**Kick-off: large gantry CNC milling machine for foam and plaster patterns**

Foundry pattern shops and scenery makers want to cut full-size patterns in one piece. They are small teams who maintain their own machines, in halls full of fine abrasive dust. We plan to build 20 a year.

**Work.** Blocks measure up to 3.6 x 2.0 x 0.9 m, with up to 50 kN spread over the table. The tabletop is at most 300 mm above the floor. Customers' clamps fit 18 mm T-slots (DIN 650) and their tool holders are ISO 30. Round work up to 800 mm in diameter, 3 m long and 50 kg, with its mass up to 200 mm off centre, must turn under the cutter.

**Performance.** 30 m/min horizontally and 15 m/min vertically, with 9 kW at the cutter and 24,000 rpm. Finished patterns within ±0.5 mm.

**Site.** Floor space is 5.5 x 7.5 m, with 5 m under the roof in every position. The machine weighs at most 10 t, with no single lift over 2.5 t. Supply is 380 V three-phase, with at most 20 kW of installed motors, and air at 0.8 MPa.

**Safety.** The customer fences the sides and back; we guard the front. It opens at least 1.8 m wide, and only when everything stands still (ISO 14119). Nobody at the closed front may be crushed (ISO 13854). Nothing may drop if power, air or a transmission element fails.

**Cost.** Works cost is at most €65,000, without the electrical cabinet, which stands apart.

**Our shop.** We turn, mill, grind, saw, profile-cut, bend tube, weld, stress-relieve and paint, and our press brakes fold up to 2.5 m. Regular suppliers cover iron and aluminium castings, extrusions, gears, mouldings, plastics, electronics and motion components.

# The design

**What the work asks for**

Foam hardly loads a cutter, so speed, reach and dust set the design. I allow 4.0 x 2.3 x 1.0 m of travel. That leaves 150 mm each side of the widest block for clamps and cutter run-out, and 100 mm above the tallest. The heavy cases are 50 kN on the table, and a bridge that must reach 0.5 m/s quickly.

**Move the bridge, not the block**

A moving table needs about twice its length, 8 m, and the site has 7.5 m. It would also have to accelerate 5 t of plaster. So the work stands still and a bridge travels over it.

Bridge rails at floor level would lie in the chips and need tall, flexible legs. Walls up to the beam would obstruct loading. I put the rails on walls 1,078 mm high, with short feet under the beam.

**Hollow walls, bolted together**

Each wall is a 305 x 203 mm top tube on seven posts and a base tube, all in S235 with 12.7 mm walls. Cast walls would damp better, but a 5.6 m pattern for 40 castings a year doesn't suit the cost target. Concrete filling would add about 2.5 t (1.03 m³ x 2.4 t/m³) to an estimated 8.2 t and break the 10 t limit. The hollow base tubes carry cables instead.

Six ties bolt between the walls, so each wall is a separate lift of about 1.5 t. Shims at the ties set the gauge.

**A beam that mustn't twist**

Saddle and ram weigh about 840 kg, and the ram's axis hangs 501 mm ahead of the beam's. The beam is a 508 x 305 x 12.7 mm tube with five ribs.

- At mid-span it sags 0.04 mm (FL³/48EI, with 8.24 kN, 3.32 m and 7.13 x 10⁸ mm⁴).
- Twist matters more: 4.1 kN m turns it 6.3 x 10⁻⁵ rad, or 0.10 mm at the lowest tool tip, 1.63 m below.

With the saddle at one end, the load on the nearer foot acts 0.24 m ahead of the beam's axis. The guide blocks stand 0.395 m ahead, so at rest the foot doesn't tip; under hard braking the profile rails also hold its blocks down.

**Racks for the long axes**

A 40 mm ball screw 4.5 m long whirls at about 250 rpm (15.1 x 10⁷ x 34/4,500²), while 30 m/min at 10 mm lead needs 3,000 rpm. Racks have no such limit.

A 2 kW servo, a 10:1 gearbox and a 30-tooth pinion give 7.7 x 10 x 0.97/0.0318 = 2.35 kN. One drive on each wall keeps the bridge square, and together they accelerate 2.44 t at 1.9 m/s². At peak, the pinion puts 213 N m and 7.2 kN of radial load on a gearbox rated for 230 N m and 9 kN; its 2.4 kN of thrust (6.7 x tan 19.53°), and a pinion 13 mm beyond mid-shaft, have still to be agreed with the supplier. The saddle has the same drive. All three axes run on size 35 profile rails.

**A half-tonne ram that mustn't fall**

The ram is a 305 mm square tube with the spindle inside its lower end. It rises to 4.53 m, so a plain ram fits under the roof and a telescopic one isn't needed.

It weighs 5.3 kN, more than the rack drive gives, so Z has a 40 x 10 ball screw. A 1.8 kW servo with a 2:1 belt gives 6.8 kN, more than the ram's whole weight. Two 63 mm cylinders carry 4.5 kN of the weight at 0.8 MPa.

The motor brake can't help if the belt breaks. Each cylinder therefore has a spring-applied rod lock of 3 kN. A sensor on the screw's pulley triggers the locks, and so does loss of air.

**A low table and a turning axis**

Ties, flat-laid stringers and 45 mm planks stack to 236 mm, with 38 mm under the ties. The planks are extruded 6063-T6 with the T-slot in the section; cast plates would need every slot milled. The machine faces them in place, with a cutter set at least 5 mm longer than the standard one, and with the headstock off for the last plank.

For round work, the X servo and gearbox, here with a brake, turn a chuck through a 26:112 belt. I hold it to 200 N m, or 280 N m at peak, which puts up to 2.0 kN on a belt rated for 2.1 kN, which the supplier must confirm with its preload; the off-centre work needs 98 N m (50 x 9.81 x 0.2). The tailstock slides one T-slot pitch and can be moved up the table.

**Dust, doors and fingers**

Pleated covers run in gutters over the X rails and hook behind a bar on the beam. Block wipers and an automatic oiler look after the guides.

Hinged doors would swing into the loading area, so two leaves slide 1,000 mm each behind fixed housings. Spring-locked switches release them only at standstill. Even when the bridge has pressed its front buffers flat, by 40 mm, the ram cover is still 122 mm from the doors; with the doors that much nearer, only 82 mm would be left.

**Making twenty a year**

Tubes are sawn and drilled in jigs, and plates are profile-cut. Frames are welded and stress-relieved, and only then are the rail seats milled and ground from 31.75 to 25 mm, so welding distortion goes with the chips. Guards are laser-cut DC01, 1.5 to 3 mm thick. The brake's 2.5 m limit splits the ram's cover into a 2,480 mm front and a hood.

**Lines across three axes**

Each linear axis has an energy chain. Air and coolant hoses pass through them unbroken and enter no terminal box. The Y chain is fixed at mid-travel. With 3,125 mm of chain at 380 mm radius, its loop stays 54 mm inside the trough's end with the saddle at its left limit.

**Putting it up and keeping it running**

The table frame goes down first, then shims, walls, planks, X rails and racks. The feet and beam follow. Ram and saddle are joined on the bench and hung as one unit, and the doors, bridge covers and pendant come last. The spindle's leads have enough slack inside the ram to draw it out still connected. The racks are greased by hand.

**Check against the brief**

- **Block size:** met, with the tool setter and the tailstock taken off the table. Travel is 4.0 x 2.3 x 1.0 m, but in front of the headstock only about 3.7 m of the length is usable at full depth.
- **50 kN:** met. Stringers see about 16 MPa and ties less than 4 MPa, where S235 yields at 235, and the busiest levelling foot carries about 5 kN of it.
- **Table height, T-slots, ISO 30:** met, 236 mm.
- **Round work:** met, 3.47 m between jaws and centre, and 488 mm from axis to table.
- **Speeds and spindle:** met, with a 9 kW, 24,000 rpm spindle. X and Y motors turn at 1,500 of 2,500 rpm. Z runs at its rated 3,000 rpm, with no reserve.
- **±0.5 mm:** to be tested.
- **Dust:** not yet kept off the Y rack on the beam, or the Z screw and rails at the ram's open back; they need covers.
- **Space:** met, 4.99 x 6.44 m with the pendant swung out, and 4.53 m high.
- **Mass and lifts:** 8.2 t and 1.5 t are estimates, to be weighed.
- **Motors:** met for spindle and axes, 18.8 kW; the chiller's motors must fit in the 1.2 kW left. The cabinet takes 380 V, and the air runs at 0.8 MPa.
- **Front opening:** met, 2,000 mm. The ISO 14119 locking is to be validated.
- **ISO 13854:** met over the service lid and between ram and doors on nominal sizes only. The left motor cover passes 25.2 mm over the service lid (a finger needs 25), which has no screw in its path, as a head there would leave only 22 mm. The ram cover stays 122 mm from the doors (an arm needs 120) with the front buffers pressed flat. Tolerances can use up both margins, so the motor cover must sit higher and the bed further back. Missed for an arm over the front, which needs 120 mm: at the ends of the Y travel the ram's foot passes 33 mm from the gutters of the X covers (1,479 - 1,150 - 296). With the Y buffers pressed flat, 50 mm further, it would hit them, so the cylinders and the foot's arms must move inward. That can't make room for an arm as well, so the clear screen below must keep arms out. Missed too for a person's head, which needs 300 mm: nothing yet keeps anyone from leaning over the front, so the clear screen below has to be worked out.
- **No drop:** for power, air and the Z belt, 6 kN of rod locks hold 5.3 kN; to be tested. With the air off and the belt out, only 13% is in hand, so stronger locks must be chosen, and the rods, seats and screws to suit them worked out. Missed for three other elements: off-centre work swings down if the rotary axis's gearbox or belt fails, and the pulley sensor doesn't notice a failed ball nut. The chuck's spindle needs its own spring brake, sized from those 98 N m and closed as soon as the chuck stops following its motor, and a sensor on the ram's own travel must trigger the rod locks.
- **Cost:** not costed; it must be, against the €65,000. Welded stock tube, extruded planks and one gearmotor design in four places serve it.

Some weak spots remain. There is no tilting head, and the cutter stands only 155 mm out of its holder, so deep steep walls are limited; customers must be asked how deep theirs run. The standard cutter stops 4.5 mm above the table. The pendant's screen sits 2.0 m up, above eye height, so its arm must be lowered. The windows in the fixed housings show only the door pockets, not the work. The front is only 1.08 m high, so leaning over it needs a risk assessment. This one can't stay: a clear screen, locked like the doors, must close the space above, to a height from ISO 13857. How it opens past the X covers and clears the pendant and its arm has to be worked out.

**What comes next**

1. Work out the stronger rod locks, the chuck's brake, the sensor on the ram's travel and the clear screen, and draw them into the model that follows; it has none of them yet.
2. Release it only once all are in, as each protects people, and the other open points are closed.

design.py (build123d, millimetres) builds the pieces and their assembly, and ends with product, the parts list, where each made piece names the folder of its shop programs. Its other words: bodies: what moves as one, the first standing still; joins: how the copies of a body hold; joints: a tree, each at 0 in the pose drawn; stops: copies that meet at the end of a range; couples: gears, screws, belts and cables; cables: drawn only; order: each copy with the way it comes from, and how far; show: about six seconds of the product at work; slings: cloth or cord fast to two bodies; carries: the load of its use; yearly: how many are made in a year; spec: the ratings, loads, sizes and flows of such a product; drives: what moves each axis; tools: tool points with their payload; tolerances: datums, sizes and fits that matter, by piece. Part 1 of 6:

FILE: design.py
"""High-rail gantry CNC milling machine for foam and plaster patterns: X, Y, Z, spindle and a rotary axis."""

from contextlib import contextmanager
from math import acos, asin, atan2, cos, degrees, hypot, pi, radians, sin, sqrt, tan

from build123d import *


UP, DOWN, RIGHT, LEFT, BACK, FRONT = (0, 0, 1), (0, 0, -1), (1, 0, 0), (-1, 0, 0), (0, 1, 0), (0, -1, 0)
SIDES = (1, -1)


def row(count, pitch, middle=0):
    """Evenly spaced stations about a middle."""
    return [middle + (k - (count - 1) / 2) * pitch for k in range(count)]


def corners(width, height, middle=(0, 0)):
    """The four corners of a rectangular pattern."""
    return [(a, b) for a in row(2, width, middle[0]) for b in row(2, height, middle[1])]


def polar(radius, angle, middle=(0, 0)):
    return middle[0] + radius * cos(radians(angle)), middle[1] + radius * sin(radians(angle))


def ring(diameter, count, start=45, middle=(0, 0)):
    """A bolt circle."""
    return [polar(diameter / 2, start + 360 * k / count, middle) for k in range(count)]


# ---------------------------------------------------------------- stock
THIN, SHEET, HEAVY = 1.52, 1.9, 3.04  # sheet gauges
LIGHT, MEDIUM, PLATE, STOUT, THICK, SLAB = 6.35, 9.53, 12.7, 15.88, 19.05, 25.4  # plates
GROUND = 25  # a plate of seat stock with one face milled and ground after welding
SUNK, SUNK_R = 22, 30  # a slab under a seat that is milled into it after welding, and such a seat's corners
SKIM = SLAB - SUNK
BEND_R = {THIN: 2, SHEET: 2, HEAVY: 3, LIGHT: 8}  # inside bend radii
TUBE_WALL = 12.7  # main structural tubes
CLEAR = {3: 3.4, 4: 4.5, 5: 5.5, 6: 6.6, 8: 9, 10: 11, 12: 13.5, 16: 17.5}  # ISO 273 medium
LOOSE = {6: 7.5, 8: 10}  # screw holes in guards
PITCH = {3: 0.5, 4: 0.7, 5: 0.8, 6: 1, 8: 1.25, 10: 1.5, 12: 1.75, 16: 2, 20: 2.5}
TAP_DRILL = {4: 3.3, 5: 4.2, 6: 5, 8: 6.8, 10: 8.5, 12: 10.2, 16: 14, 20: 17.5}
CLINCH = {4: (5.4, 7.9, 2), 6: (8.7, 11, 4)}  # hole, body, height
DOWEL_D, DOWEL_SEAT, LEAD_IN = 10, 9.98, 1
WASHERS = {8: (8.4, 21, 4), 10: (10.5, 25, 4), 16: (17, 40, 6)}  # DIN 7349, over slots and oversize holes

# ---------------------------------------------------------------- guides and rack drives
RAIL_W, RAIL_H, RAIL_PITCH, RAIL_GRIP = 34, 29, 80, 17  # size 35 profile rail, ISO 12090-1
BLOCK_W, BLOCK_L, GUIDE_H = 100, 113, 48
BLOCK_HOLES = corners(62, 82)  # along and across the rail
SEAT_W, SEAT_H, SEAT_STOCK, SHOULDER = 50.8, 25, 31.75, 4  # milled and ground after welding, with a datum shoulder
X_RAIL_HOLES, Y_RAIL_HOLES, Z_RAIL_HOLES = 63, 37, 25
X_SEAT_HOLES = X_RAIL_HOLES // 3  # three lengths of seat under an X rail
X_SEATS = row(3, X_SEAT_HOLES * RAIL_PITCH)
MODULE, PINION_TEETH, HELIX, PINION_LEAD = 2, 30, 19.53, 200
PINION_R = PINION_LEAD / (2 * pi)
RACK, RACK_L, RACK_HOLE_Y, RACK_GRIP = 24, 1000, 8, 17
RACK_HOLES, RACK_DOWELS, RACK_DOWEL, RACK_DOWEL_SEAT = row(8, 125), row(2, 936.6), (6, 40), 5.98
X_RACKS, Y_RACKS = row(5, RACK_L), row(3, RACK_L)
X_RACK_SEAT_W, Y_RACK_SEAT_W, RACK_LAND = 63.5, 38.1, 18
RACK_BACK, RACK_DEPTH = PINION_R + RACK - MODULE, 44  # from the pinion's axis, and under the drive plate
DRIVE_OUTLINE = [(-60, -62), (60, -62), (120, 20), (120, 150), (-120, 150), (-120, 20)]
DRIVE_SCREWS = corners(190, 76, (0, 84))
DRIVE_WINDOW = 140
JACK_Y, JACK_BAR, JACK_L = 156, 25.4, 50  # block for the screw that sets the mesh
DRIVE_SEAT, DRIVE_SKIM = ((-140, 140), (-94, JACK_Y)), STOUT - PLATE  # the drive plate's seat is milled after welding, square to the guide blocks' face
GEARBOX_L, GEARBOX_PILOT, GEARBOX_SHAFT = 150, 90, 32
SHAFT_END, SHAFT_COLLAR = THICK - 63.5, THICK - 13.5  # the gearbox's shaft, 32 x 50, runs through the pinion's whole width
GEARBOX_SCREWS, CLAMP_AT = ring(108, 4), (-18, 6, 148)
SERVO_130 = dict(flange=130, length=190, pilot=110, circle=145, shaft=22)
SERVO_130_BRAKED = dict(SERVO_130, length=247)
SERVO_110 = dict(flange=110, length=295, pilot=95, circle=130, shaft=19)
SERVO_EAR, SERVO_SHAFT_L, PLUG_H = 14, 55, 30
PLUGS_FROM_END = (70, 20)  # power and encoder sockets
BELT_PITCH, BELT_W, PULLEY_W = 8, 30, 36  # HTD 8M
SMALL_TEETH, Z_TEETH, A_DRIVE_TEETH, A_TEETH = 22, 44, 26, 112
TRIP, OVERTRAVEL, BUFFER_L = 5, 10, 40  # past each end of a travel the switch trips, then the buffer is met
STOP_FOOT, STOP_SCREW_Y = 76.2, 25
X_STOP = dict(width=101.6, height=101.6, screws=row(2, 52), buffers=[0], buffer=80, stud=12, stud_z=80)
Y_STOP = dict(width=152.4, height=44.45, screws=row(2, 110), buffers=row(2, 66), buffer=50, stud=10, stud_z=26.5)
DOG_L, DOG_W, DOG_H = 30, 44.45, 19.05
DOG_SCREWS = row(2, 28)
SWITCH_L, SWITCH_GAP = 80, 2  # half the sensing range; set by the thread and a locknut

# ---------------------------------------------------------------- travels and pose
X_TRAVEL, Y_TRAVEL, Z_DOWN, Z_UP = 4000, 2300, 300, 700
BED_Y, BRIDGE_Y, SADDLE_X = 2940, 3090, 485  # with the front buffers pressed flat the ram stays 120 from the doors, ISO 13854
X_DOGS, Y_DOGS = (row(2, travel + 2 * TRIP + DOG_L) for travel in (X_TRAVEL, Y_TRAVEL))

# ---------------------------------------------------------------- walls: x outward from the top beam's middle
WALL_X, WALL_L, WALL_TOP = 1660, 5600, 1078
TOP_BEAM, BASE_BEAM, POST = (304.8, 203.2), (177.8, 152.4), (177.8, 203.2)
BASE_Z = 38.1
WALL_FACE = -TOP_BEAM[0] / 2
POST_X = WALL_FACE + POST[0] / 2
WALL_BACK = WALL_FACE + POST[0]
POST_L = WALL_TOP - TOP_BEAM[1] - BASE_Z - BASE_BEAM[1]
POST_Z = BASE_Z + BASE_BEAM[1] + POST_L / 2
TOP_BEAM_Z, BASE_BEAM_Z = WALL_TOP - TOP_BEAM[1] / 2, BASE_Z + BASE_BEAM[1] / 2
BAY, PANEL_INSET = 896, 45
POSTS, PANELS, PANEL_SCREWS = row(7, BAY), row(3, 2 * BAY), row(3, BAY - PANEL_INSET)
PANEL_L, POST_SCREWS = 2 * BAY - 2, row(2, 360)
LINER_SCREWS_Z = (POST_Z + POST_SCREWS[0], 1020)
SKIRT_Z, SKIRT_SLOPE, LINER_TOP = 272, 12, 1035  # the skirt passes under the mouths of the T-slots, and stands on the cross ties
FLOOR_PLATE, FLOOR_PLATE_X = (575, 300), -202.5
FLOOR_PLATES = (20 - WALL_L / 2, -BAY, BAY, WALL_L / 2 - 20)
WALL_JACKS, ANCHOR_X = (-420, 55), -260
X_RAILS = (-95, 40)
X_MID = sum(X_RAILS) / 2
X_SEAT_TOP = WALL_TOP + SEAT_H
REAR_SCREWS_Z, STRAP_W, STRAP_TOP, STRAP_SCREW = (300, 800), 127, 1000, 40
BRACKET, BRACKET_L, BRACKET_SCREWS = 50.8, 420, (285, 395)
BRACKET_SPAN, BRACKET_TOP = BRACKET_SCREWS[1] - BRACKET_SCREWS[0], BASE_BEAM_Z + BRACKET / 2

# ---------------------------------------------------------------- table
TIE, TIES = (152.4, 101.6), row(6, 940)
TIE_END, TIE_Z = WALL_X + WALL_FACE - HEAVY, BASE_Z + TIE[1] / 2  # a shim at each end sets the gauge of the X rails
TIE_L = 2 * (TIE_END - THICK)
TIE_FLANGE, TIE_FLANGE_Z = (280, 140), 100
TIE_SCREWS, TIE_DOWEL = corners(220, 56, (0, 14)), (110, 14)  # the dowel is reamed in place, beside the tie
STRINGER, STRINGER_L, STRINGER_Y, TABLE_FRONT = (101.6, 50.8), 5260, 110, 440
STEP_SCREWS = (STRINGER_Y + 40, TABLE_FRONT - 40)
STRINGERS = (-1100, -400, 400, 1100)
STRINGER_TOP = BASE_Z + TIE[1] + STRINGER[1]
PLANK_L, PLANK_W, PLANK_H = 2300, 250, 45
PLANKS = [TABLE_FRONT + PLANK_W * (k + 0.5) for k in range(X_TRAVEL // PLANK_W)]
PLANK_STOCK, PLANK_PIN_Y = 3, 70  # the machine faces its own table, and bores the pin holes in line with the chuck
T_SLOT = [(9, 45), (9, 31), (15, 31), (15, 19), (7.5, 19), (7.5, 10)]  # DIN 650 size 18, over a channel for the screws
TABLE_TOP = STRINGER_TOP + PLANK_H
SETTER_X, SETTER_SCREWS, NUT_ENTRY = 1000, row(2, 70), PLANK_L / 2 + 25

# ---------------------------------------------------------------- front
FRONT_W, OPENING, HOUSING_Z, HOUSING_D, JAMB_D = 4800, 2500, 70, 190, 24
FRONT_TOP = WALL_TOP + SHEET
HOUSING_W, HOUSING_X = (FRONT_W - OPENING) / 2, (FRONT_W + OPENING) / 4
HOUSING_SCREWS, HOUSING_SCREW_Z = (-500, -70, 360), 90
SILL, SILL_L = (88.9, 76.2), 4530
SILL_Y, SILL_Z, SILL_BACK, SILL_TOP = SHEET + SILL[0] / 2, BASE_Z + SILL[1] / 2, SHEET + SILL[0], BASE_Z + SILL[1]
SILL_BOLTS, SILL_BOLT_Y = (-350, -50), 25
LIGHT_W, LIGHT_H, BAR, WINDOW_Z = 164, 144, 24, 690  # one of a window's nine lights
PANE, PANE_T, PANE_HOLE = (590, 560), 4, 7
PANE_STUDS_X, PANE_STUDS_Z, STRIP_W = row(3, 260), row(2, 524), 28
DOOR_W, DOOR_D, DOOR_Y, DOOR_TOP, DOOR_GAP, DOOR_TRAVEL = 1296, 54, 28, 1072, 2.5, 1000
DOOR_X = DOOR_GAP + DOOR_W / 2
HANDLE_X, HANDLE_Z, HANDLE_SCREWS = 98, 612, row(2, 140)
TRACK_Y, TRACK_W, TRACK_H, TRACK_GRIP, TRACK_GUIDE_H = 57, 23, 22, 13, 36  # size 25 profile rail; one long block bears 560 N m of roll
RUNNERS, RUNNER_L, RUNNER_HOLES = row(2, 1060), 105, corners(50, 35)
TRACK_L, TRACK_X = 2 * RUNNERS[1] + RUNNER_L + DOOR_TRAVEL, DOOR_X + DOOR_TRAVEL / 2
TRACK_HOLES, BUMPER_GRIP = row(36, 60), 5
DOOR_Z = SILL_TOP + TRACK_GUIDE_H
DOOR_BAR, STILE, STILE_WALL, STILES = (1270, 50.8, 22.225), 38.1, 3, row(2, 944)  # the frame behind the skin
DOOR_BAR_TOP = DOOR_Z + THIN + DOOR_BAR[2]
MAGNET, MAGNET_AT = (16, 4.5), (DOOR_D / 2, 700)
POCKET_X, POCKET_H, POCKET_LIP, POCKET_Y = 1500, 860, 40, BED_Y - WALL_L / 2 - LIGHT - SHEET  # the wall behind a housing's window
LOCK_X, LOCK_Z, LOCK_D = DOOR_X + 670, DOOR_BAR_TOP - DOOR_BAR[2] / 2, 50  # a guard lock behind each jamb
INTERLOCK_SCREWS, LOCK_LUG = corners(66, 26, (0, SILL_Z - LOCK_Z)), 6
BOLT_D, BOLT_TRAVEL, ACTUATOR_T, ACTUATOR_GRIP, ACTUATOR_SCREWS = 10, 10, 6, 3, (-70, -45)
TRAY_W, TRAY_H, TRAY_END_H, TRAY_L, TRAY_OUT = 362, 80, 166, 579, 260
TRAY_SCREWS, TRAY_SCREW_Y = row(2, 200), 165
TRAY_GUSSET, GUSSET_TOE = (385, 160), 20
LID_W, LID_D, LID_X = 636, 740, -2162
LID_SCREWS, LID_SCREW_Y, LID_BRACKET_Y = (-2330, -1900), 115, 690

# ---------------------------------------------------------------- way covers
PLEAT, PLEAT_SKIN, CUFF, END_FRAME, BAND_W, EAR = 25, 1, 1.5, 3, 26, 20
LEDGE_Z, LEDGE_LIP = FRONT_TOP + HEAVY, 20  # gutters carry the X covers from tray to tray
GUTTER_PITCH = 2 * (BED_Y + TRAY_OUT - TRAY_L - 2) / 3
GUTTERS, GUTTER_SCREWS, GUTTER_SCREW_Z = row(3, GUTTER_PITCH), row(3, 800), 1045
X_COVER_W, X_COVER_Z, X_COVER_TOP, X_FOLDS = 346, LEDGE_Z + 1, 1226, 120
X_COVER_SCREWS = [(a, X_COVER_TOP + EAR / 2) for a in row(3, 140)]
Y_COVER_FACE, Y_COVER_REAR, Y_COVER_Z, Y_COVER_TOP, Y_FOLDS = -235, -90, 1642, 2166, 80
COVER_GUIDE, HOOK_PLAY = 12.7, 2  # the Y covers' stiffeners ride on a square bar, and hook behind it
Y_COVER_PLATE_TOP = Y_COVER_TOP + 2
Y_COVER_SCREWS = [(Y_COVER_FACE - EAR / 2, z) for z in row(3, 220, 1895)]

# ---------------------------------------------------------------- bridge: y from the beam's middle
FOOT_HALF, FOOT_IN, FOOT_OUT, FOOT_KNEE, FOOT_TOP, FOOT_SLOPE = 470, -170, 290, 1255, 1595, 35
FACE_Z, FACE_LAP, LAP_L = 1110, 25, 360
WEB_WINDOW, WEB_WINDOWS = 90, [(y, 1250) for y in row(2, 560)]
WEB_HAND_HOLE, WEB_HAND_Z, SOLE_WAY = 110, 290, 14
SOLE_GAP = 2  # the faces lie on the webs, clear of the sole's torch-cut ends
WEB_IN, WEB_OUT, BULKHEAD_Y = -166, 166, 150
X_BLOCKS = row(2, 790)
SOLE_Z = X_SEAT_TOP + GUIDE_H
WEB_Z, WEB_TOP = SOLE_Z + GROUND, FOOT_TOP - GROUND
X_PINION_Z = WALL_TOP + X_RACK_SEAT_W - RACK_LAND + RACK_BACK
FACE_SCREWS, COVER_SCREWS = (70, 330), (60, 200)  # up the slope
PAD, PAD_X = (456, 440), 58
PAD_SCREWS = [(a, b) for a in row(3, 160) for b in row(2, 372)]
PAD_DOWELS, PAD_HOLE = [(80, b) for b in row(2, 372)], 22  # the beam finds its place within 3 mm, and is then dowelled
COVER_W, COVER_Z, COVER_TOP, COVER_NOTCH = {1: 420, -1: 242}, 1107, 1565, (135, 165, 235)  # 25 over the service lid, ISO 13854
FLOOR_LIP, FLOOR_SCREWS = 45, [(x, COVER_Z + 30) for x in (215, 275)]  # a tray under each cover keeps fingers from the rack
BEAM, BEAM_L = (304.8, 508), 4380
BEAM_Z = FOOT_TOP + GROUND + BEAM[1] / 2
BEAM_TOP, BEAM_FACE = BEAM_Z + BEAM[1] / 2, -BEAM[0] / 2
BEAM_RIBS, RIB_PLAY, RIB_RODS, ROD_HOLE, PLUG_WELD = row(5, 850), 3, row(2, 214), 19.5, 16
Y_RAILS, Y_BLOCKS = row(2, 400, BEAM_Z), row(2, 420)
Y_PINION, Y_DOG = 70, -50
X_STOP_Y = X_TRAVEL / 2 + FOOT_HALF + OVERTRAVEL + BUFFER_L
TROUGH_W, TROUGH_H = 200, 70
Y_TROUGH_L, Y_TROUGH_Z, Y_TROUGHS, Y_TROUGH_SCREWS = 1648, 1890, (-1364, 286), row(4, 500)
X_TROUGH_L, X_TROUGH_Y, X_BRACKETS = 2260, -870, row(3, 900, -150)
X_TROUGH_X = WALL_BACK + sum(BRACKET_SCREWS) / 2

# ---------------------------------------------------------------- saddle and ram: x and y from the ram's axis
RAM, RAM_Z, RAM_TOP = 304.8, 870, 3388
Z_SEAT = RAM / 2 + SEAT_H
RISER, RISER_T = (101.6, 920), 28
SADDLE_FACE = Z_SEAT + GUIDE_H + RISER_T
SADDLE_BACK = SADDLE_FACE + SUNK
SADDLE_REAR, SADDLE_SEAT_Z = SADDLE_FACE + SLAB, 2155  # the plate's back is milled below the shelf only
REACH = SADDLE_BACK + GUIDE_H + SEAT_H - BEAM_FACE  # the ram's axis ahead of the beam's
RAM_Y = BRIDGE_Y - REACH
SADDLE_W, SADDLE_NECK, SADDLE_Z, SADDLE_SHOULDER, SADDLE_TOP = 540, 400, 1615, 2175, 2720
Y_STOP_X = Y_TRAVEL / 2 + SADDLE_W / 2 + PLATE + OVERTRAVEL + BUFFER_L
Z_RAILS, Z_RAIL_Z, Z_BLOCKS = row(2, 200), 1890, row(3, 400, 2080)
SADDLE_SEAT = (row(2, SADDLE_W - 3), (SADDLE_Z - BEAM_Z - 2 * SUNK_R, SADDLE_SEAT_Z - BEAM_Z))  # between the cheeks
SADDLE_PINS = [(x, Y_RAILS[1] + (BLOCK_W + DOWEL_D) / 2) for x in Y_BLOCKS]  # they stand on the upper Y blocks, and keep Z square
SHELF_TOP, SHELF_D = BEAM_TOP + SEAT_H + RACK_DEPTH + DRIVE_SKIM, 500
DECK_Z, DECK_D, DECK_SCREWS = 2660, 600, (40, 140)
CYLINDER_X, CYLINDER_Z, CYLINDER_L, CYLINDER_CAP, ROD_L = 280, 1665, 1255, 75, 1345
ROD_THREAD, ROD_EYE, ROD_PLAY = 58, 20, 0.3  # each rod's end floats in the ram's foot, on a greased spherical washer
ROD_WASHER = (17, 30, 3)  # ISO 7089
BALL_WASHER, BALL_WASHER_R, BALL_SEAT, BALL_SEAT_MOUTH = (17, 30, 5.3), 22, (19, 30, 6.2), 26  # DIN 6319 C and D
BALL_CENTRE = sqrt(BALL_WASHER_R**2 - BALL_WASHER[0]**2 / 4)  # from the washer's tip
BALL_TIP = BALL_SEAT[2] - BALL_SEAT_MOUTH / 2 * tan(radians(30)) + BALL_WASHER_R / cos(radians(30)) - BALL_CENTRE  # from the back of its 120 degree seat
ROD_LOCK_L, ROD_LOCK_PORT = 90, (-52, 22, 60)
CYLINDER_SCREWS, CYLINDER_PORT = corners(56.5, 56.5), (-52, 0, 48)  # ISO 15552, bore 63
SCREW_Y, SCREW_D, SCREW_LEAD, SCREW_END = RAM / 2 + 51, 40, 10, 22
NUT_BRACKET, NUT_BRACKET_Z, NUT_SEAT_Z = (127, 90, 50.8), 2600, 2590
NUT_D, NUT_L, NUT_FLANGE = 63, 93, 14  # DIN 69051 form B
NUT_SCREWS = [polar(39, a) for middle in (0, 180) for a in row(4, 30, middle)]
NUT_BRACKET_SCREWS = corners(100, 26)
NUT_Z = NUT_BRACKET_Z + NUT_BRACKET[2]
SCREW_BLOCK, SCREW_BLOCK_SCREWS, COLLAR_H = (88.9, 74, 50.8), corners(71, 32, (0, 25.4)), 20
SCREW_PAD_H, SCREW_SHIM, SHIM_STOCK = 8, 2, 2.28  # the pad is machined with the rail seats; the shim is ground until the bearing is in line with the nut
SCREW_BLOCK_Y = RAM / 2 + SCREW_PAD_H + SCREW_SHIM
SCREW_BLOCK_BACK = SCREW_BLOCK_Y + SCREW_BLOCK[1]
CHOCK = (88.9, 22.225, 25.4)  # takes a screw block's load at the end of the stroke
TAIL_BEARING, TAIL_SEAT, SCREW_PASSAGE = (25, 52, 15), 51.97, 44  # 6205 in an N7 seat
TAIL_JOURNAL, TAIL_FLOAT = 24.99, 0.8  # g6: the screw slides in its tail bearing as it warms
CIRCLIP = (23.9, 30, 1.2)  # DIN 471
TAIL_Z = NUT_Z + NUT_FLANGE - NUT_L - Z_UP - OVERTRAVEL - COLLAR_H - SCREW_BLOCK[2]
HEAD_STOP_Z = NUT_Z + NUT_FLANGE + Z_DOWN + OVERTRAVEL + COLLAR_H
Z_SWITCHES = (TAIL_Z + SCREW_BLOCK[2] + Z_UP + TRIP, HEAD_STOP_Z - Z_DOWN - TRIP)
RAM_HEAD, RAM_HEAD_MID, HAND_HOLE, HAND_HOLE_D = (356, 426), (17, 52), (-85, 20), 90
SUPPORT_PILOT, SUPPORT_FLANGE, SUPPORT_SPIGOT, SUPPORT_SCREWS = 75, 32, 30, ring(95, 4)  # FK30
HEAD_Z, HEAD_TOP, HEAD_SEAT = RAM_TOP + SUNK, RAM_TOP + SLAB, ((-66, 66), (145, 300))  # the screw support's seat, clear of the pillars
PILOT_PLAY = 1  # the bores for spindle and screw support are milled after welding, with their seats
SCREW_SENSOR, SCREW_SENSOR_L = (-53.5, SCREW_Y), 100  # counts the teeth of the screw's pulley
Z_MOTOR_X, Z_CENTRES = 135, 185.9  # belt 640-8M
Z_MOTOR = (Z_MOTOR_X, SCREW_Y - sqrt(Z_CENTRES**2 - Z_MOTOR_X**2))
Z_BELT_ANGLE = degrees(atan2(Z_MOTOR[1] - SCREW_Y, Z_MOTOR_X))
PILLAR_D, PILLAR_L, PILLARS = 25.4, 98, [(38, -80), (38, 80), (-90, -56)]  # about the motor
Z_PULLEY_Z, Z_MOTOR_Z = HEAD_Z + 60, HEAD_TOP + PILLAR_L + THICK
SPINDLE_D, SPINDLE_L, SPINDLE_FLANGE, SPINDLE_NOSE, SPINDLE_SCREWS = 150, 400, 20, 90, ring(176, 6, 0)
HOLDER_L, CUTTER_D, CUTTER_L = 60, 20, 155
TAPER = [(31.75, 0), (17.6, 48.4), (11.8, 48.4), (11.8, 64), (13, 65), (13, 69), (10, 72), (0, 72)]  # ISO 30 with pull stud
SPINDLE_Z = RAM_Z - GROUND
TOOL_Z = SPINDLE_Z - SPINDLE_NOSE - HOLDER_L - CUTTER_L
SPINDLE_PORTS = row(6, 22)
SPACER_L, SPACER_STUD = 45, 10  # under the ram's cover and the belt guard
SHROUD_W, SHROUD_FRONT, SHROUD_REAR, SHROUD_BEVEL, SHROUD_TOP = RAM + 2 * SPACER_L + 4 * THIN, -185, 215, 30, 3550
SHROUD_R = 8  # inside radius of its bends
SHROUD_L = 2480  # the brake's length; a hood makes up the rest
HOOD_Z, HOOD_REAR = RAM_Z + SHROUD_L + 1, 280
LID_REAR = HOOD_REAR + HEAVY + BEND_R[HEAVY]
SPACERS_Y, SHROUD_LAP = row(2, 200), 20  # front and hood lap over the sides
SHROUD_SCREWS = [(y, z) for y in SPACERS_Y for span in (660, 2280) for z in row(2, span, RAM_Z + SHROUD_L / 2)]
SHROUD_SCREWS += [(SPACERS_Y[0], z) for z in row(3, 85, 1140)]
HOOD_SCREWS = [(y, HOOD_Z + SHROUD_LAP) for y in SPACERS_Y]

# ---------------------------------------------------------------- rotary axis
A_Y, A_Z, A_CENTRES = 4585, 723, 238.4  # the cutter's axis reaches the jaws; belt 1080-8M
GUARD_R, LOBE_R, GUARD_SCREWS = 235, 75, ring(400, 3, 0)
HEADSTOCK_LEG, HEADSTOCK_BASE, HEADSTOCK_BASE_Y = 300, (880, 400), A_Y + 150
HEADSTOCK_SCREWS, HEADSTOCK_RIBS = row(2, 300), row(2, 200)
CARTRIDGE_D, CARTRIDGE_FLANGE, CARTRIDGE_SCREWS = 110, 12, ring(185, 4)
NOSE_H, WEB_T = 29, 10  # the spindle's flange ahead of the plate, and the pulley's web
CHUCK_D, CHUCK_L, CHUCK_SPIGOT, CHUCK_SCREWS = 160, 65, 130, ring(142, 3, 30)  # K11-160
PULLEY_HUB = (54, 12)
KEY_D, KEY_L, KEY_SQUARE, KEY_REST = 16, 250, 10, (70, 250)  # the key's bar swings outside the belt guard; it is kept in the ribs
TAILSTOCK_Y, TAILSTOCK_H, QUILL_D, QUILL_TRAVEL = PLANKS[1], 100, 32, 50
STAND_FOOT, STAND_TOP, TAILSTOCK_SCREWS = (230, 680), (150, 200), corners(110, 170)
STAND_TRAVEL, STAND_SLOTS = PLANK_W, row(2, 176)  # the stand slides as far as from one T-slot to the next
STAND_SCREWS = [(x, y) for x in STAND_SLOTS for y in (0, PLANK_W)]
STAND_HOLES = corners(2 * STAND_SLOTS[1], 610)  # they hold its foot down while the keyway is milled
KEYWAY_W, KEYWAY_H, PIN_SHANK = 16, 5, 8  # it runs on two locating pins
STAND_L = A_Z - TAILSTOCK_H - TABLE_TOP - 2 * PLATE

# ---------------------------------------------------------------- pendant
ARM_D, ARM_WALL, ARM_R, ARM_Y = 48.3, 3.7, 75, 225
ARM_OUT, ARM_Z, ARM_REACH, ARM_ANGLE = 160, 1428, 390, -47
ARM_FLANGE, ARM_SCREWS = 140, corners(100, 100)
ARM_X = WALL_X - WALL_FACE + PLATE
PENDANT_AT = polar(ARM_REACH, ARM_ANGLE, (ARM_X + ARM_OUT, ARM_Y))
PENDANT, PENDANT_Z = (470, 200, 710), 1492
HUB_D, HUB_L, HUB_BORE, HUB_BORE_L, HUB_SOCKET, HUB_PASSAGE = 62, 116, 36, 76, 22, 30
PIVOT_FLANGE, PIVOT_T, PIVOT_L, PIVOT_BORE, PIVOT_PLAY, PIVOT_SCREWS = 110, 12, 34, 25, 0.08, ring(82, 4)
SWIVEL, STOP_PIN_R, KNOB_NECK = 45, 43, 14  # two pins meet the clamp knob, so that the cable can't wind up
STOP_PINS = [polar(STOP_PIN_R, ARM_ANGLE - s * (SWIVEL + degrees(asin((KNOB_NECK + DOWEL_D) / 2 / STOP_PIN_R)))) for s in SIDES]
GROOVE_Z, GROOVE_W, GROOVE_D = 16, 9, 32  # for the clamp screw
HUB_TOP = PENDANT_Z - PIVOT_T
UNIT_X, UNIT_W, BEZEL = 30, 360, 6
CONTROL_Z, CONTROL_H, PANEL_Z, PANEL_H = 514, 284, 200, 300
CONTROL_D, PANEL_D = 70, 50
SCREEN, SCREEN_AT, KEY_PADS = (240, 184), (8, 12), {5: (-70, 72), 4: (50, 72)}
STOP_BUTTON, KNOB, BUTTONS_AT, BUTTONS = (-125, -105), (-30, -32), (50, -108), row(4, 55)
BACK_SCREWS, BACK_LIP, BACK_HANDLE_Z = row(2, 560), 26, 100
SEAL, SEAL_GAP = (15, 3), 2  # foam tape against dust, squeezed by a third
BACK_H = PENDANT[2] - 2 * (SHEET + SEAL_GAP)
TOWER_Z, TOWER_OUT, TOWER_POLE, TOWER_BASE, TOWER_D, TIER_H, TOWER_SCREWS = 530, 26, 345, 95, 56, 72, row(2, 44)
BOARD, BOARD_T, BOARD_Z, BOARD_HOLES, STANDOFF_L = (110, 70), 1.6, 250, corners(100, 60), 10
BOARD_PLUGS, BOARD_PLUG_H = (-40, 40), 9  # from the control, and to the tower

# ---------------------------------------------------------------- services
RECEIVER_Y, RECEIVER_D, RECEIVER_L, RECEIVER_Z, RECEIVER_SCREWS = 2050, 370, 1000, 260, corners(BRACKET_SPAN, 1060)  # along the right wall
RECEIVER_PORTS = {"balance air": (0, -300, 480), "service air": (-25, -120, 590), "air switch": (25, 150, 520)}
COOLANT_Y, COOLANT_PORTS, COOLANT_H = 1250, {"coolant in": 18, "coolant out": -18}, 24
OILER_AT, OILER_SCREWS = (1880, 2060), row(2, 130)
METER_W, METER_H, METER_PORT, BLOCK_PORT = 36, 20, 10, 38  # oil distributors, and the height of the oil port in a guide block's end
FOOT_METER_Y, FOOT_OUTLETS, SADDLE_METER_Z, SADDLE_OUTLETS = 250, row(2, 80), 2330, row(6, 20)
OIL_PASSES = [(s * x, SADDLE_METER_Z + z) for x, z in zip((160, 167, 160, 160), SADDLE_OUTLETS[2:]) for s in SIDES][:-1]  # through the saddle plate
OIL_LANES = (90, 110)  # down the saddle plate's back to the Y blocks
GLAND_L, LUG_T, GROMMET_D = 25, 4, 25
BEAM_ENTRY = (90, 1150)  # where the pendant's cable enters the top beam
BEAM_PORTS, END_WAY, TIE_WAYS, TIE_OUTLET_X = row(3, 50, 1030), 2530, row(2, 60), -60  # the bed's cables run inside the base beams and the end ties
INNER_WAYS = [(s * END_WAY, BASE_BEAM_Z) for s in SIDES] + [(s * TIES[-1] + a, TIE_Z) for s in SIDES for a in TIE_WAYS]
STATION_SCREWS, STATION_H, STATION_GLAND, HEADSTOCK_STATION = row(2, 2 * PANEL_INSET), 60, (0, -56, 30), (70, 145)  # emergency stop stations
TIE_EARTH, WALL_EARTH, FRAME_EARTH, TROUGH_EARTH, EARTH_LUG = 1300, TIES[1] + 260, 830, (65, 1050), (24, 0, 9)
BEAM_EARTH, DECK_EARTH, RAM_EARTH = (1250, 2060), (-155, 40), (89, 3050)
X_CONDUIT, Y_CONDUIT, Z_CONDUIT, LOOM, POWER, SIGNAL, SENSOR, HOSE, AIR_MAIN, EARTH, OIL = 70, 80, 50, 30, 12, 8, 5, 10, 16, 6, 4  # diameters
X_LOOM, Y_LOOM, LOOM_BEND = 42, 34, 3.1  # the looms that feed bridge and saddle, and a loom's bend radius in diameters
CHAIN_H, CHAIN_COMB, CHAIN_SCREWS, LOOM_AT = 45, 5, corners(110, 36), 18  # the energy chains' end brackets
X_CHAIN_Y, X_CHAIN_END_Y, X_LOOP_Y, TRAY_WAY_Y = 990, 90, 1610, 237  # along the trough, under the motor tray, the loop's tip, and the way up through the tray
Y_CHAIN_X, Y_CONDUIT_Y = -170, 270  # the Y chain's brackets, from the middles of bridge and saddle: its fixed end lies at mid-travel
Y_CHAIN_L, Y_LOOP_R = 3125, 380  # 25 links of 125, R380: the upper run lies level, and the loop stays over the trough with the saddle far left
TROUGH_CHAIN = (Y_CHAIN_X - Y_TROUGHS[1], Y_CONDUIT_Y + BEAM_FACE)
Y_TROUGH_NUTS = [(TROUGH_CHAIN[0] + b, TROUGH_CHAIN[1] + a) for a, b in CHAIN_SCREWS]
Y_TROUGH_WAYS = [(-630, 38), (-670, 38)]  # down to the left foot
TROUGH_NUTS = [(a, X_CHAIN_Y + b) for a, b in CHAIN_SCREWS] + [TROUGH_EARTH]
Z_CONDUIT_X, Z_LOOP_R, Z_CHAIN_Z, CHAIN_PLATE_Y = 115, 155, 3300, RAM_HEAD_MID[1] + RAM_HEAD[1] / 2 + PLATE
MAST, MAST_Y, MAST_CHAIN_Z = (160, 80, 840), CHAIN_PLATE_Y + 2 * (CHAIN_H + Z_LOOP_R) - SADDLE_REAR, 300  # guides the Z chain's standing run
DECK_CHAIN, DECK_WAY_Y = (Y_CHAIN_X, REACH + Y_CONDUIT_Y - SADDLE_REAR), 97
BASE_BOX, BASE_BOX_Y = (160, 330, 230), 580
BRIDGE_BOX, BRIDGE_BOX_AT = (340, 200, 160), (1600, 1900)
SADDLE_BOX, SADDLE_BOX_AT = (180, 160, 150), (-100, 260)  # on the deck
MANIFOLD, MANIFOLD_AT = (80, 70, 40), (118, 215)
BASE_BOX_LUGS = corners(BRACKET_SPAN, BASE_BOX[1] + 24)
BRIDGE_BOX_LUGS = corners(260, BRIDGE_BOX[1] + 24)
SADDLE_BOX_LUGS = corners(60, SADDLE_BOX[1] + 24)
MANIFOLD_LUGS = [(x, 0) for x in row(2, MANIFOLD[0] + 24)]
RIGHT_BRACKETS = [*(X_TROUGH_Y + y for y in X_BRACKETS), *(BASE_BOX_Y + y for _, y in BASE_BOX_LUGS[:2]), COOLANT_Y, *(RECEIVER_Y + y for _, y in RECEIVER_SCREWS[:2])]
# Glands of each terminal box, and the manifold's fittings: the face, the place on it, the line's diameter
BASE_GLANDS = {"bridge": (FRONT, LOOM_AT, HEAVY + CHAIN_H, X_LOOM), "bond": (FRONT, 72, 14, EARTH),
               "pendant": (BACK, 25, 190, POWER), "A power": (BACK, -25, 190, POWER), "right stop": (BACK, -30, 150, SENSOR), "rear stop": (BACK, 0, 150, SENSOR),
               "A encoder": (BACK, 30, 150, SIGNAL), "setter": (BACK, -30, 110, SENSOR), "right lock": (BACK, 0, 110, SENSOR), "air switch": (BACK, 30, 110, SENSOR),
               "earth": (BACK, -30, 70, EARTH), "left lock": (BACK, 0, 70, SENSOR), "left stop": (BACK, 30, 70, SENSOR)}
BRIDGE_GLANDS = {"base": (LEFT, 38, Y_CONDUIT_Y + BEAM_FACE, X_LOOM), "right power": (LEFT, -40, 45, POWER), "right encoder": (LEFT, -10, 45, SIGNAL), "switch": (LEFT, -70, 45, SENSOR),
                 "saddle": (RIGHT, 38, 100, Y_LOOM), "left power": (RIGHT, 10, 42, POWER), "left encoder": (RIGHT, 35, 28, SIGNAL), "left switch": (RIGHT, 55, 18, SENSOR),
                 "oiler": (LEFT, 80, 50, SENSOR), "earth": (RIGHT, 80, 20, EARTH)}
SADDLE_GLANDS = {"bridge": (BACK, 60, CHAIN_H, Y_LOOM), "ram": (RIGHT, 30, 75, LOOM), "valves": (RIGHT, -45, 60, SENSOR), "earth": (FRONT, -55, 30, EARTH),
                 "power": (FRONT, 0, 100, POWER), "encoder": (FRONT, 0, 60, SIGNAL),
                 "upper switch": (FRONT, 55, 110, SENSOR), "lower switch": (FRONT, 55, 80, SENSOR), "switch": (FRONT, 55, 50, SENSOR)}
MANIFOLD_PORTS = {"balance air": (LEFT, -22, 21, AIR_MAIN), "service air": (LEFT, 22, 21, HOSE), "tool release": (BACK, -27, 21, HOSE), "nose purge": (BACK, -8, 21, SIGNAL),
                  "left lock": (FRONT, -29, 21, SIGNAL), "left air": (FRONT, -10, 21, HOSE), "right air": (FRONT, 10, 21, HOSE), "right lock": (FRONT, 29, 21, SIGNAL)}
# The hoses that run unbroken from the bed to the saddle: the diameter, and the place in a chain's bracket
HOSES = {"balance air": (AIR_MAIN, -12, -24), "service air": (HOSE, -30, -24), "coolant in": (SIGNAL, -12, 14), "coolant out": (SIGNAL, -30, 14)}
SPINDLE_LINES = {"tool release": HOSE, "nose purge": SIGNAL, "spindle sensors": SIGNAL, "spindle power": POWER, "coolant in": SIGNAL, "coolant out": SIGNAL}
RAM_GLANDS = [(x, z) for x in (70, 105) for z in row(3, -36, 3155)]  # they grip these lines in the ram's back
SLACK_WAVES = [(110 * (-1) ** k, 2950 - 200 * k) for k in range(8)]  # enough slack to draw the spindle out with its lines on


# ================================================================ features
def facing(point, out):
    """A place at a point, with its z along `out`."""
    return Plane(origin=point, z_dir=out).location


def holes(diameter, points, out, depth):
    """Holes from points on a face whose normal is `out`."""
    with Locations(*[facing(p, out) for p in points]):
        Cylinder(diameter / 2, depth, align=(Align.CENTER, Align.CENTER, Align.MAX), mode=Mode.SUBTRACT)


def blind_threads(size, points, out, depth):
    """Tapped blind holes, drilled three pitches deeper than the thread."""
    holes(size, points, out, depth)
    holes(TAP_DRILL[size], points, out, depth + 3 * PITCH[size])


def lead_in(part, diameter, axis, end):
    """Chamfers the first (0) or last (-1) mouth of a bore along an axis."""
    mouths = part.edges().filter_by(GeomType.CIRCLE).filter_by(lambda e: abs(2 * e.radius - diameter) < 0.01)
    chamfer(mouths.sort_by(axis)[end], LEAD_IN)


def bosses(diameter, points, out, height):
    """Round bosses that stand on points."""
    with Locations(*[facing(p, out) for p in points]):
        Cylinder(diameter / 2, height, align=(Align.CENTER, Align.CENTER, Align.MIN))


def block(xs, ys, zs, mode=Mode.ADD):
    """A block between two limits on each axis."""
    with Locations((min(xs), min(ys), min(zs))):
        Box(*(abs(b - a) for a, b in (xs, ys, zs)), align=Align.MIN, mode=mode)


def about(size):
    return -size / 2, size / 2


def outline(points, plane=Plane.XY, radius=0):
    """A sketch through corner points, rounded if a radius is given."""
    area = sum(a[0] * b[1] - a[1] * b[0] for a, b in zip(points, [*points[1:], points[0]]))
    with BuildSketch(plane) as sketch:
        Polygon(*(points if area > 0 else points[::-1]), align=None)
        if radius:
            fillet(sketch.vertices(), radius)
    return sketch.sketch


def oblong(width, height, plane=Plane.XY, at=((0, 0),), radius=0):
    """A sketch of rectangles."""
    with BuildSketch(plane) as sketch:
        with Locations(*at):
            RectangleRounded(width, height, radius) if radius else Rectangle(width, height)
    return sketch.sketch


def sunk_seat(xs, ys, plane, depth):
    """Mills a seat between these limits down to the plane."""
    extrude(oblong(xs[1] - xs[0], ys[1] - ys[0], plane, [(sum(xs) / 2, sum(ys) / 2)], SUNK_R), depth, mode=Mode.SUBTRACT)


def hexagon(across, plane=Plane.XY):
    with BuildSketch(plane) as sketch:
        RegularPolygon(across / 2, 6, major_radius=False)
    return sketch.sketch


def box_section(size, wall, plane):
    """A hollow section with corners of twice its wall."""
    with BuildSketch(plane) as sketch:
        RectangleRounded(*size, 2 * wall)
        RectangleRounded(size[0] - 2 * wall, size[1] - 2 * wall, wall, mode=Mode.SUBTRACT)
    return sketch.sketch


def folded(points, gauge, plane, radius=None):
    """The section of a folded sheet: one face runs through the points, and the metal lies to its left."""
    line, radius = [Vector(*p) for p in points], radius or BEND_R[gauge]
    ways = [(b - a).normalized() for a, b in zip(line, line[1:])]
    lefts = [Vector(-w.Y, w.X) for w in ways]
    other = [p + (a + b) * (gauge / (1 + a.dot(b))) for p, a, b in zip(line, [lefts[0], *lefts], [*lefts, lefts[-1]])]
    with BuildSketch(plane) as sketch:
        Polygon(*line, *other[::-1], align=None)
        for k in range(1, len(line) - 1):
            inner, outer = (other[k], line[k]) if ways[k - 1].cross(ways[k]).Z > 0 else (line[k], other[k])
            fillet(sketch.vertices().sort_by_distance(inner)[0], radius)
            fillet(sketch.vertices().sort_by_distance(outer)[0], radius + gauge)
    return sketch.sketch


def pan(plane, xs, ys, gauge, left=0, right=0, bottom=0, top=0):
    """A sheet whose outside lies on the plane, with flanges of the given depths folded back from it."""
    bend = BEND_R[gauge] + gauge
    x0, x1, y0, y1 = xs[0] + bend * bool(left), xs[1] - bend * bool(right), ys[0] + bend * bool(bottom), ys[1] - bend * bool(top)
    x, y = (x0 + x1) / 2, (y0 + y1) / 2
    extrude(oblong(x1 - x0, y1 - y0, plane, [(x, y)]), -gauge)
    for depth, edge, way, length in ((left, (xs[0], y), -plane.x_dir, y1 - y0), (right, (xs[1], y), plane.x_dir, y1 - y0),
                                     (bottom, (x, ys[0]), -plane.y_dir, x1 - x0), (top, (x, ys[1]), plane.y_dir, x1 - x0)):
        if depth:
            across = Plane(plane.from_local_coords(edge), way, way.cross(plane.z_dir))
            extrude(folded([(0, -depth), (0, 0), (-2 * bend, 0)], gauge, across), length / 2, both=True)


def turned(profile, mode=Mode.ADD):
    """A body of revolution about z through (diameter, z) points."""
    revolve(outline([(d / 2, z) for d, z in profile], Plane.XZ), Axis.Z, mode=mode)


def teardrop(large, small, centres, plane=Plane.XY):
    """The outline round a large circle at the origin and a small one on +x."""
    angle = degrees(acos((large - small) / centres))
    with BuildSketch(plane) as sketch:
        with BuildLine():
            ThreePointArc(polar(large, angle), (-large, 0), polar(large, -angle))
            Line(polar(large, -angle), polar(small, -angle, (centres, 0)))
            ThreePointArc(polar(small, -angle, (centres, 0)), (centres + small, 0), polar(small, angle, (centres, 0)))
            Line(polar(small, angle, (centres, 0)), polar(large, angle))
        make_face()
    return sketch.sketch


def window(z, gauge):
    """Nine lights in a front sheet, and the holes for the pane's studs."""
    lights = [(a, b) for a in row(3, LIGHT_W + BAR) for b in row(3, LIGHT_H + BAR, z)]
    extrude(oblong(LIGHT_W, LIGHT_H, Plane.XZ, lights, 4), -gauge, mode=Mode.SUBTRACT)
    holes(4, [(a, 0, z + b) for a in PANE_STUDS_X for b in PANE_STUDS_Z], FRONT, gauge)


def key(shaft, zs, mode=Mode.ADD):
    """A DIN 6885 key on +x of a shaft, or its keyway in a hub."""
    width, play = 10 if shaft > 30 else 8 if shaft > 22 else 6, 0.02 if mode == Mode.SUBTRACT else 0
    block((0, shaft / 2 + 3 + 10 * play), about(width + play), zs, mode)


def slope(along, under=0):
    """y and z of a point up the foot's sloping face, or so far under it."""
    s, c = sin(radians(FOOT_SLOPE)), cos(radians(FOOT_SLOPE))
    return FOOT_HALF - along * s - under * c, FOOT_KNEE + along * c - under * s


def foot_profile(under, bottom, top):
    """The foot's side view, so far under its skin, with z from `bottom`."""
    knee = FOOT_KNEE - under * tan(radians(FOOT_SLOPE / 2))
    half = [(FOOT_HALF - under, 0), (FOOT_HALF - under, knee - bottom), (FOOT_HALF - under - (top - knee) * tan(radians(FOOT_SLOPE)), top - bottom)]
    return half + [(-y, z) for y, z in half[::-1]]


def pulley_radius(teeth):
    return teeth * BELT_PITCH / (2 * pi) - 0.69


def meter_screws(outlets):
    return about(2 * outlets[-1] + 28)


def unit_screws(z, height):
    return corners(UNIT_W - 16, height - 16, (UNIT_X, z))


SLOPE_OUT = (0, cos(radians(FOOT_SLOPE)), sin(radians(FOOT_SLOPE)))
LOBE_PLANE = Plane((0, 0, 0), LEFT, FRONT)


# ================================================================ walls
def make_top_beam():
    with BuildPart() as beam:
        extrude(box_section(TOP_BEAM, TUBE_WALL, Plane.XZ), WALL_L / 2, both=True)
        top, outer = TOP_BEAM[1] / 2, TOP_BEAM[0] / 2
        holes(8, [(x, s * (BED_Y - TRAY_SCREW_Y), top) for x in TRAY_SCREWS for s in SIDES], UP, TUBE_WALL)
        holes(12, [(X_MID + a, s * (X_STOP_Y + STOP_SCREW_Y), top) for a in X_STOP["screws"] for s in SIDES], UP, TUBE_WALL)
        holes(6, [(X_MID + a, y, top) for a in DOG_SCREWS for y in X_DOGS], UP, TUBE_WALL)
        holes(6, [(-outer, y + a, LINER_SCREWS_Z[1] - TOP_BEAM_Z) for y in PANELS for a in PANEL_SCREWS], LEFT, TUBE_WALL)
        holes(10, [(outer, ARM_Y - BED_Y + a, b) for a, b in ARM_SCREWS], RIGHT, TUBE_WALL)
        for s in SIDES:
            holes(6, [(s * outer, y + a, GUTTER_SCREW_Z - TOP_BEAM_Z) for y in GUTTERS for a in GUTTER_SCREWS], (s, 0, 0), TUBE_WALL)
        holes(GROMMET_D, [(outer, ARM_Y - BED_Y, 0)], RIGHT, TUBE_WALL)  # the pendant's cable runs inside the beam
        holes(20, [(*BEAM_ENTRY, -top)], DOWN, TUBE_WALL)  # M20 x 1.5 for its gland
    return beam.part


def make_base_beam():
    with BuildPart() as beam:
        extrude(box_section(BASE_BEAM, TUBE_WALL, Plane.XZ), WALL_L / 2, both=True)
        for size, pattern in ((12, TIE_SCREWS), (DOWEL_SEAT, [TIE_DOWEL])):
            holes(size, [(-BASE_BEAM[0] / 2, y + a, TIE_FLANGE_Z - BASE_BEAM_Z + b) for y in TIES for a, b in pattern], LEFT, TUBE_WALL)
        holes(6, [(-BASE_BEAM[0] / 2, s * WALL_EARTH, 0) for s in SIDES], LEFT, TUBE_WALL)
        holes(6, [(BASE_BEAM[0] / 2, FRAME_EARTH, 0)], RIGHT, TUBE_WALL)
        holes(GROMMET_D, [(BASE_BEAM[0] / 2, y, 0) for y in BEAM_PORTS], RIGHT, TUBE_WALL)
        holes(GROMMET_D, [(-BASE_BEAM[0] / 2, y, z - BASE_BEAM_Z) for y, z in INNER_WAYS], LEFT, TUBE_WALL)
    return beam.part


def make_wall_post():
    with BuildPart() as post:
        extrude(box_section(POST, TUBE_WALL, Plane.XY), POST_L / 2, both=True)
        for s in SIDES:
            holes(6, [(s * POST[0] / 2, y, z) for y in row(3, PANEL_INSET) for z in POST_SCREWS], (s, 0, 0), TUBE_WALL)
    return post.part

def make_wall_end_cap():
    with BuildPart() as cap:
        top, neck, outer = WALL_TOP - BASE_Z - 3, WALL_TOP - BASE_Z - TOP_BEAM[1], WALL_FACE + POST[0]
        extrude(outline([(WALL_FACE, 0), (outer, 0), (outer, neck - 130), (-WALL_FACE, neck), (-WALL_FACE, top), (WALL_FACE, top)], Plane.XZ, 5), LIGHT / 2, both=True)
        holes(6, [(POST_X, LIGHT / 2, z - BASE_Z) for z in REAR_SCREWS_Z], BACK, LIGHT)
    return cap.part


def make_floor_plate():
    with BuildPart() as plate:
        extrude(oblong(*FLOOR_PLATE, at=[(FLOOR_PLATE_X, 0)], radius=10), -SLAB)
        holes(20, [(x, 0, 0) for x in WALL_JACKS], UP, SLAB)
        holes(24, [(ANCHOR_X, 0, 0)], UP, SLAB)  # for an M20 floor anchor
        holes(10, [(x, s * (BED_Y + FLOOR_PLATES[0] - SILL_BOLT_Y), 0) for x in SILL_BOLTS for s in SIDES], UP, SLAB)
    return plate.part


def rail_seat(count):
    with BuildPart() as seat:
        block(about(count * RAIL_PITCH), about(SEAT_W), (-SEAT_H, SHOULDER))
        block(about(count * RAIL_PITCH), (-RAIL_W / 2, SEAT_W), (0, SHOULDER), Mode.SUBTRACT)
        holes(8, [(x, 0, 0) for x in row(count, RAIL_PITCH)], UP, SEAT_H)
    return seat.part


def make_x_rail_seat():
    return rail_seat(X_SEAT_HOLES)


def make_y_rail_seat():
    return rail_seat(Y_RAIL_HOLES)


def make_z_rail_seat():
    return rail_seat(Z_RAIL_HOLES)


def rack_seat(racks, width):
    """The racks' backs lie against its shoulder."""
    length = len(racks) * RACK_L - 20
    with BuildPart() as seat:
        block(about(length), (RACK_LAND - width, RACK_LAND), (-SEAT_H, SHOULDER))
        block(about(length), (0, RACK_LAND), (0, SHOULDER), Mode.SUBTRACT)
        for size, stations in ((6, RACK_HOLES), (RACK_DOWEL_SEAT, RACK_DOWELS)):
            holes(size, [(x + a, RACK_HOLE_Y, 0) for x in racks for a in stations], UP, SEAT_H)
    return seat.part


def make_x_rack_seat():
    return rack_seat([0], X_RACK_SEAT_W)


def make_y_rack_seat():
    return rack_seat(Y_RACKS, Y_RACK_SEAT_W)


def make_wall_bracket():
    with BuildPart() as bracket:
        extrude(box_section((BRACKET, BRACKET), LIGHT, Plane.YZ), BRACKET_L)
        holes(6, [(x, 0, BRACKET / 2) for x in BRACKET_SCREWS], UP, LIGHT)
    return bracket.part


def end_stop(stop):
    with BuildPart() as part:
        block(about(stop["width"]), (0, STOP_FOOT), (0, stop["height"]))
        holes(CLEAR[12], [(a, STOP_SCREW_Y, 0) for a in stop["screws"]], DOWN, stop["height"])
        blind_threads(stop["stud"], [(a, 0, stop["stud_z"]) for a in stop["buffers"]], FRONT, 24)
    return part.part


def make_x_end_stop():
    return end_stop(X_STOP)


def make_y_end_stop():
    return end_stop(Y_STOP)


def make_end_dog():
    with BuildPart() as dog:
        extrude(oblong(DOG_L, DOG_W), DOG_H)
        holes(CLEAR[6], [(0, y, DOG_H) for y in DOG_SCREWS], UP, DOG_H)
    return dog.part


# ================================================================ table
def make_cross_tie():
    with BuildPart() as tie:
        extrude(box_section(TIE, TUBE_WALL, Plane.YZ), TIE_L / 2, both=True)
        holes(20, [(x, 0, -TIE[1] / 2) for x in STRINGERS[1:3]], DOWN, TUBE_WALL)
        holes(6, [(s * TIE_EARTH, 0, TIE[1] / 2) for s in SIDES], UP, TUBE_WALL)
        holes(GROMMET_D, [(TIE_OUTLET_X, y, TIE[1] / 2) for y in TIE_WAYS], UP, TUBE_WALL)
        holes(6, [(s * STRAP_SCREW, TIE[0] / 2, 0) for s in SIDES], BACK, TUBE_WALL)
    return tie.part


def tie_plate(thickness, dowel):
    with BuildPart() as plate:
        extrude(oblong(*TIE_FLANGE, Plane.YZ, radius=8), -thickness)
        extrude(oblong(100, 40, Plane.YZ, [(0, TIE_Z - TIE_FLANGE_Z)], 15), -thickness, mode=Mode.SUBTRACT)  # cable way
        holes(CLEAR[12], [(0, *p) for p in TIE_SCREWS], RIGHT, thickness)
        holes(dowel, [(0, *TIE_DOWEL)], RIGHT, thickness)
    return plate.part


def make_tie_flange():
    return tie_plate(THICK, DOWEL_D)


def make_tie_shim():
    """Its gauge is picked at assembly, when the walls stand parallel."""
    return tie_plate(HEAVY, CLEAR[12])


def make_stringer():
    with BuildPart() as stringer:
        extrude(box_section(STRINGER, MEDIUM, Plane.XZ), -STRINGER_L)
        for size, stations in ((8, PLANKS), (8, [HEADSTOCK_BASE_Y + y for y in HEADSTOCK_SCREWS]), (6, STEP_SCREWS)):
            holes(size, [(0, y - STRINGER_Y, STRINGER[1] / 2) for y in stations], UP, MEDIUM)
    return stringer.part


def plank_section():
    """The extrusion, with its stock for facing."""
    half = [(PLANK_W / 2 - 0.5, 0), (PLANK_W / 2 - 0.5, PLANK_H + PLANK_STOCK), (T_SLOT[0][0], PLANK_H + PLANK_STOCK), *T_SLOT[1:]]
    cells = [(s * y, PLANK_H / 2) for y in row(2, 53, PLANK_PIN_Y) for s in SIDES]
    return outline(half + [(-y, z) for y, z in half[::-1]], Plane.YZ, 1) - oblong(40, 29, Plane.YZ, cells, 3)


def make_table_plank():
    with BuildPart() as plank:
        extrude(plank_section(), PLANK_L / 2, both=True)
        split(bisect_by=Plane.XY.offset(PLANK_H), keep=Keep.BOTTOM)
        holes(CLEAR[8], [(x, 0, 0) for x in STRINGERS], DOWN, T_SLOT[-1][1])
        holes(PIN_SHANK, [(0, PLANK_PIN_Y, PLANK_H)], UP, PLANK_H)
    return plank.part


def make_step_plate():
    """The floor between sill and table."""
    with BuildPart() as step:
        block(about(PLANK_L), (0, TABLE_FRONT - STRINGER_Y), (0, LIGHT))
        holes(LOOSE[6], [(x, y - STRINGER_Y, 0) for x in STRINGERS for y in STEP_SCREWS], DOWN, LIGHT)
        holes(GROMMET_D, [(SETTER_X, BED_Y - END_WAY - STRINGER_Y, 0)], DOWN, LIGHT)
    return step.part


# ================================================================ guards
def make_sill():
    with BuildPart() as sill:
        extrude(box_section(SILL, LIGHT, Plane.YZ), SILL_L / 2, both=True)
        top, track = SILL[1] / 2, TRACK_Y - SILL_Y
        holes(20, [(x, 0, -top) for x in STRINGERS], DOWN, LIGHT)
        for s in SIDES:
            for size, z in ((18, top), (CLEAR[10], LIGHT - top)):  # the screws clamp the lower wall, through holes in the upper
                holes(size, [(s * (WALL_X + x), SILL_BOLT_Y - SILL_Y, z) for x in SILL_BOLTS], UP, LIGHT)
            holes(6, [(s * TRACK_X + x, track, top) for x in TRACK_HOLES], UP, LIGHT)
            holes(6, [(s * TRACK_X + x, track + y, top) for x in about(TRACK_L + DOG_L) for y in DOG_SCREWS], UP, LIGHT)
            holes(6, [(s * (HOUSING_X + x), -SILL[0] / 2, HOUSING_SCREW_Z - BASE_Z - top) for x in HOUSING_SCREWS], FRONT, LIGHT)
            holes(6, [(s * LOCK_X + x, SILL[0] / 2, LOCK_Z + z - SILL_Z) for x, z in INTERLOCK_SCREWS], BACK, LIGHT)
    return sill.part


def housing(side):
    with BuildPart() as panel:
        jamb, flank = ("left", "right")[::side]
        top = FRONT_TOP - HOUSING_Z
        pan(Plane.XZ, about(HOUSING_W), (0, top), SHEET, top=HOUSING_D, **{jamb: JAMB_D, flank: HOUSING_D})
        block((-side * HOUSING_W / 2, -side * (HOUSING_W / 2 - 6)), (0, JAMB_D), (0, SILL_TOP + 2 - HOUSING_Z), Mode.SUBTRACT)  # clears the sill
        block((-side * HOUSING_W / 2, -side * (HOUSING_W / 2 - 170)), (DOOR_Y + DOOR_D, HOUSING_D), (top - SHEET, top), Mode.SUBTRACT)  # clears the ram
        holes(LOOSE[6], [(side * HOUSING_W / 2, POCKET_Y + POCKET_LIP / 2, z - HOUSING_Z) for z in REAR_SCREWS_Z], (side, 0, 0), SHEET)
        window(WINDOW_Z - HOUSING_Z, SHEET)
        holes(LOOSE[6], [(side * x, 0, HOUSING_SCREW_Z - HOUSING_Z) for x in HOUSING_SCREWS], FRONT, SHEET)
        holes(LOOSE[8], [(side * (WALL_X + x - HOUSING_X), TRAY_SCREW_Y, top) for x in TRAY_SCREWS], UP, SHEET)
        if side < 0:
            holes(CLINCH[6][0], [(x + HOUSING_X, LID_SCREW_Y, top) for x in LID_SCREWS], UP, SHEET)
    return panel.part


def make_right_housing():
    return housing(1)


def make_left_housing():
    return housing(-1)


def make_pocket_wall():
    with BuildPart() as wall:
        edge, rows = FRONT_W / 2 - SHEET, about(REAR_SCREWS_Z[1] - REAR_SCREWS_Z[0])
        pan(Plane.XZ, (0, edge - POCKET_X), about(POCKET_H), SHEET, right=POCKET_LIP)
        holes(LOOSE[6], [(WALL_X + POST_X - POCKET_X, 0, z) for z in rows], FRONT, SHEET)
        holes(CLINCH[6][0], [(edge - POCKET_X, POCKET_LIP / 2, z) for z in rows], RIGHT, SHEET)
    return wall.part
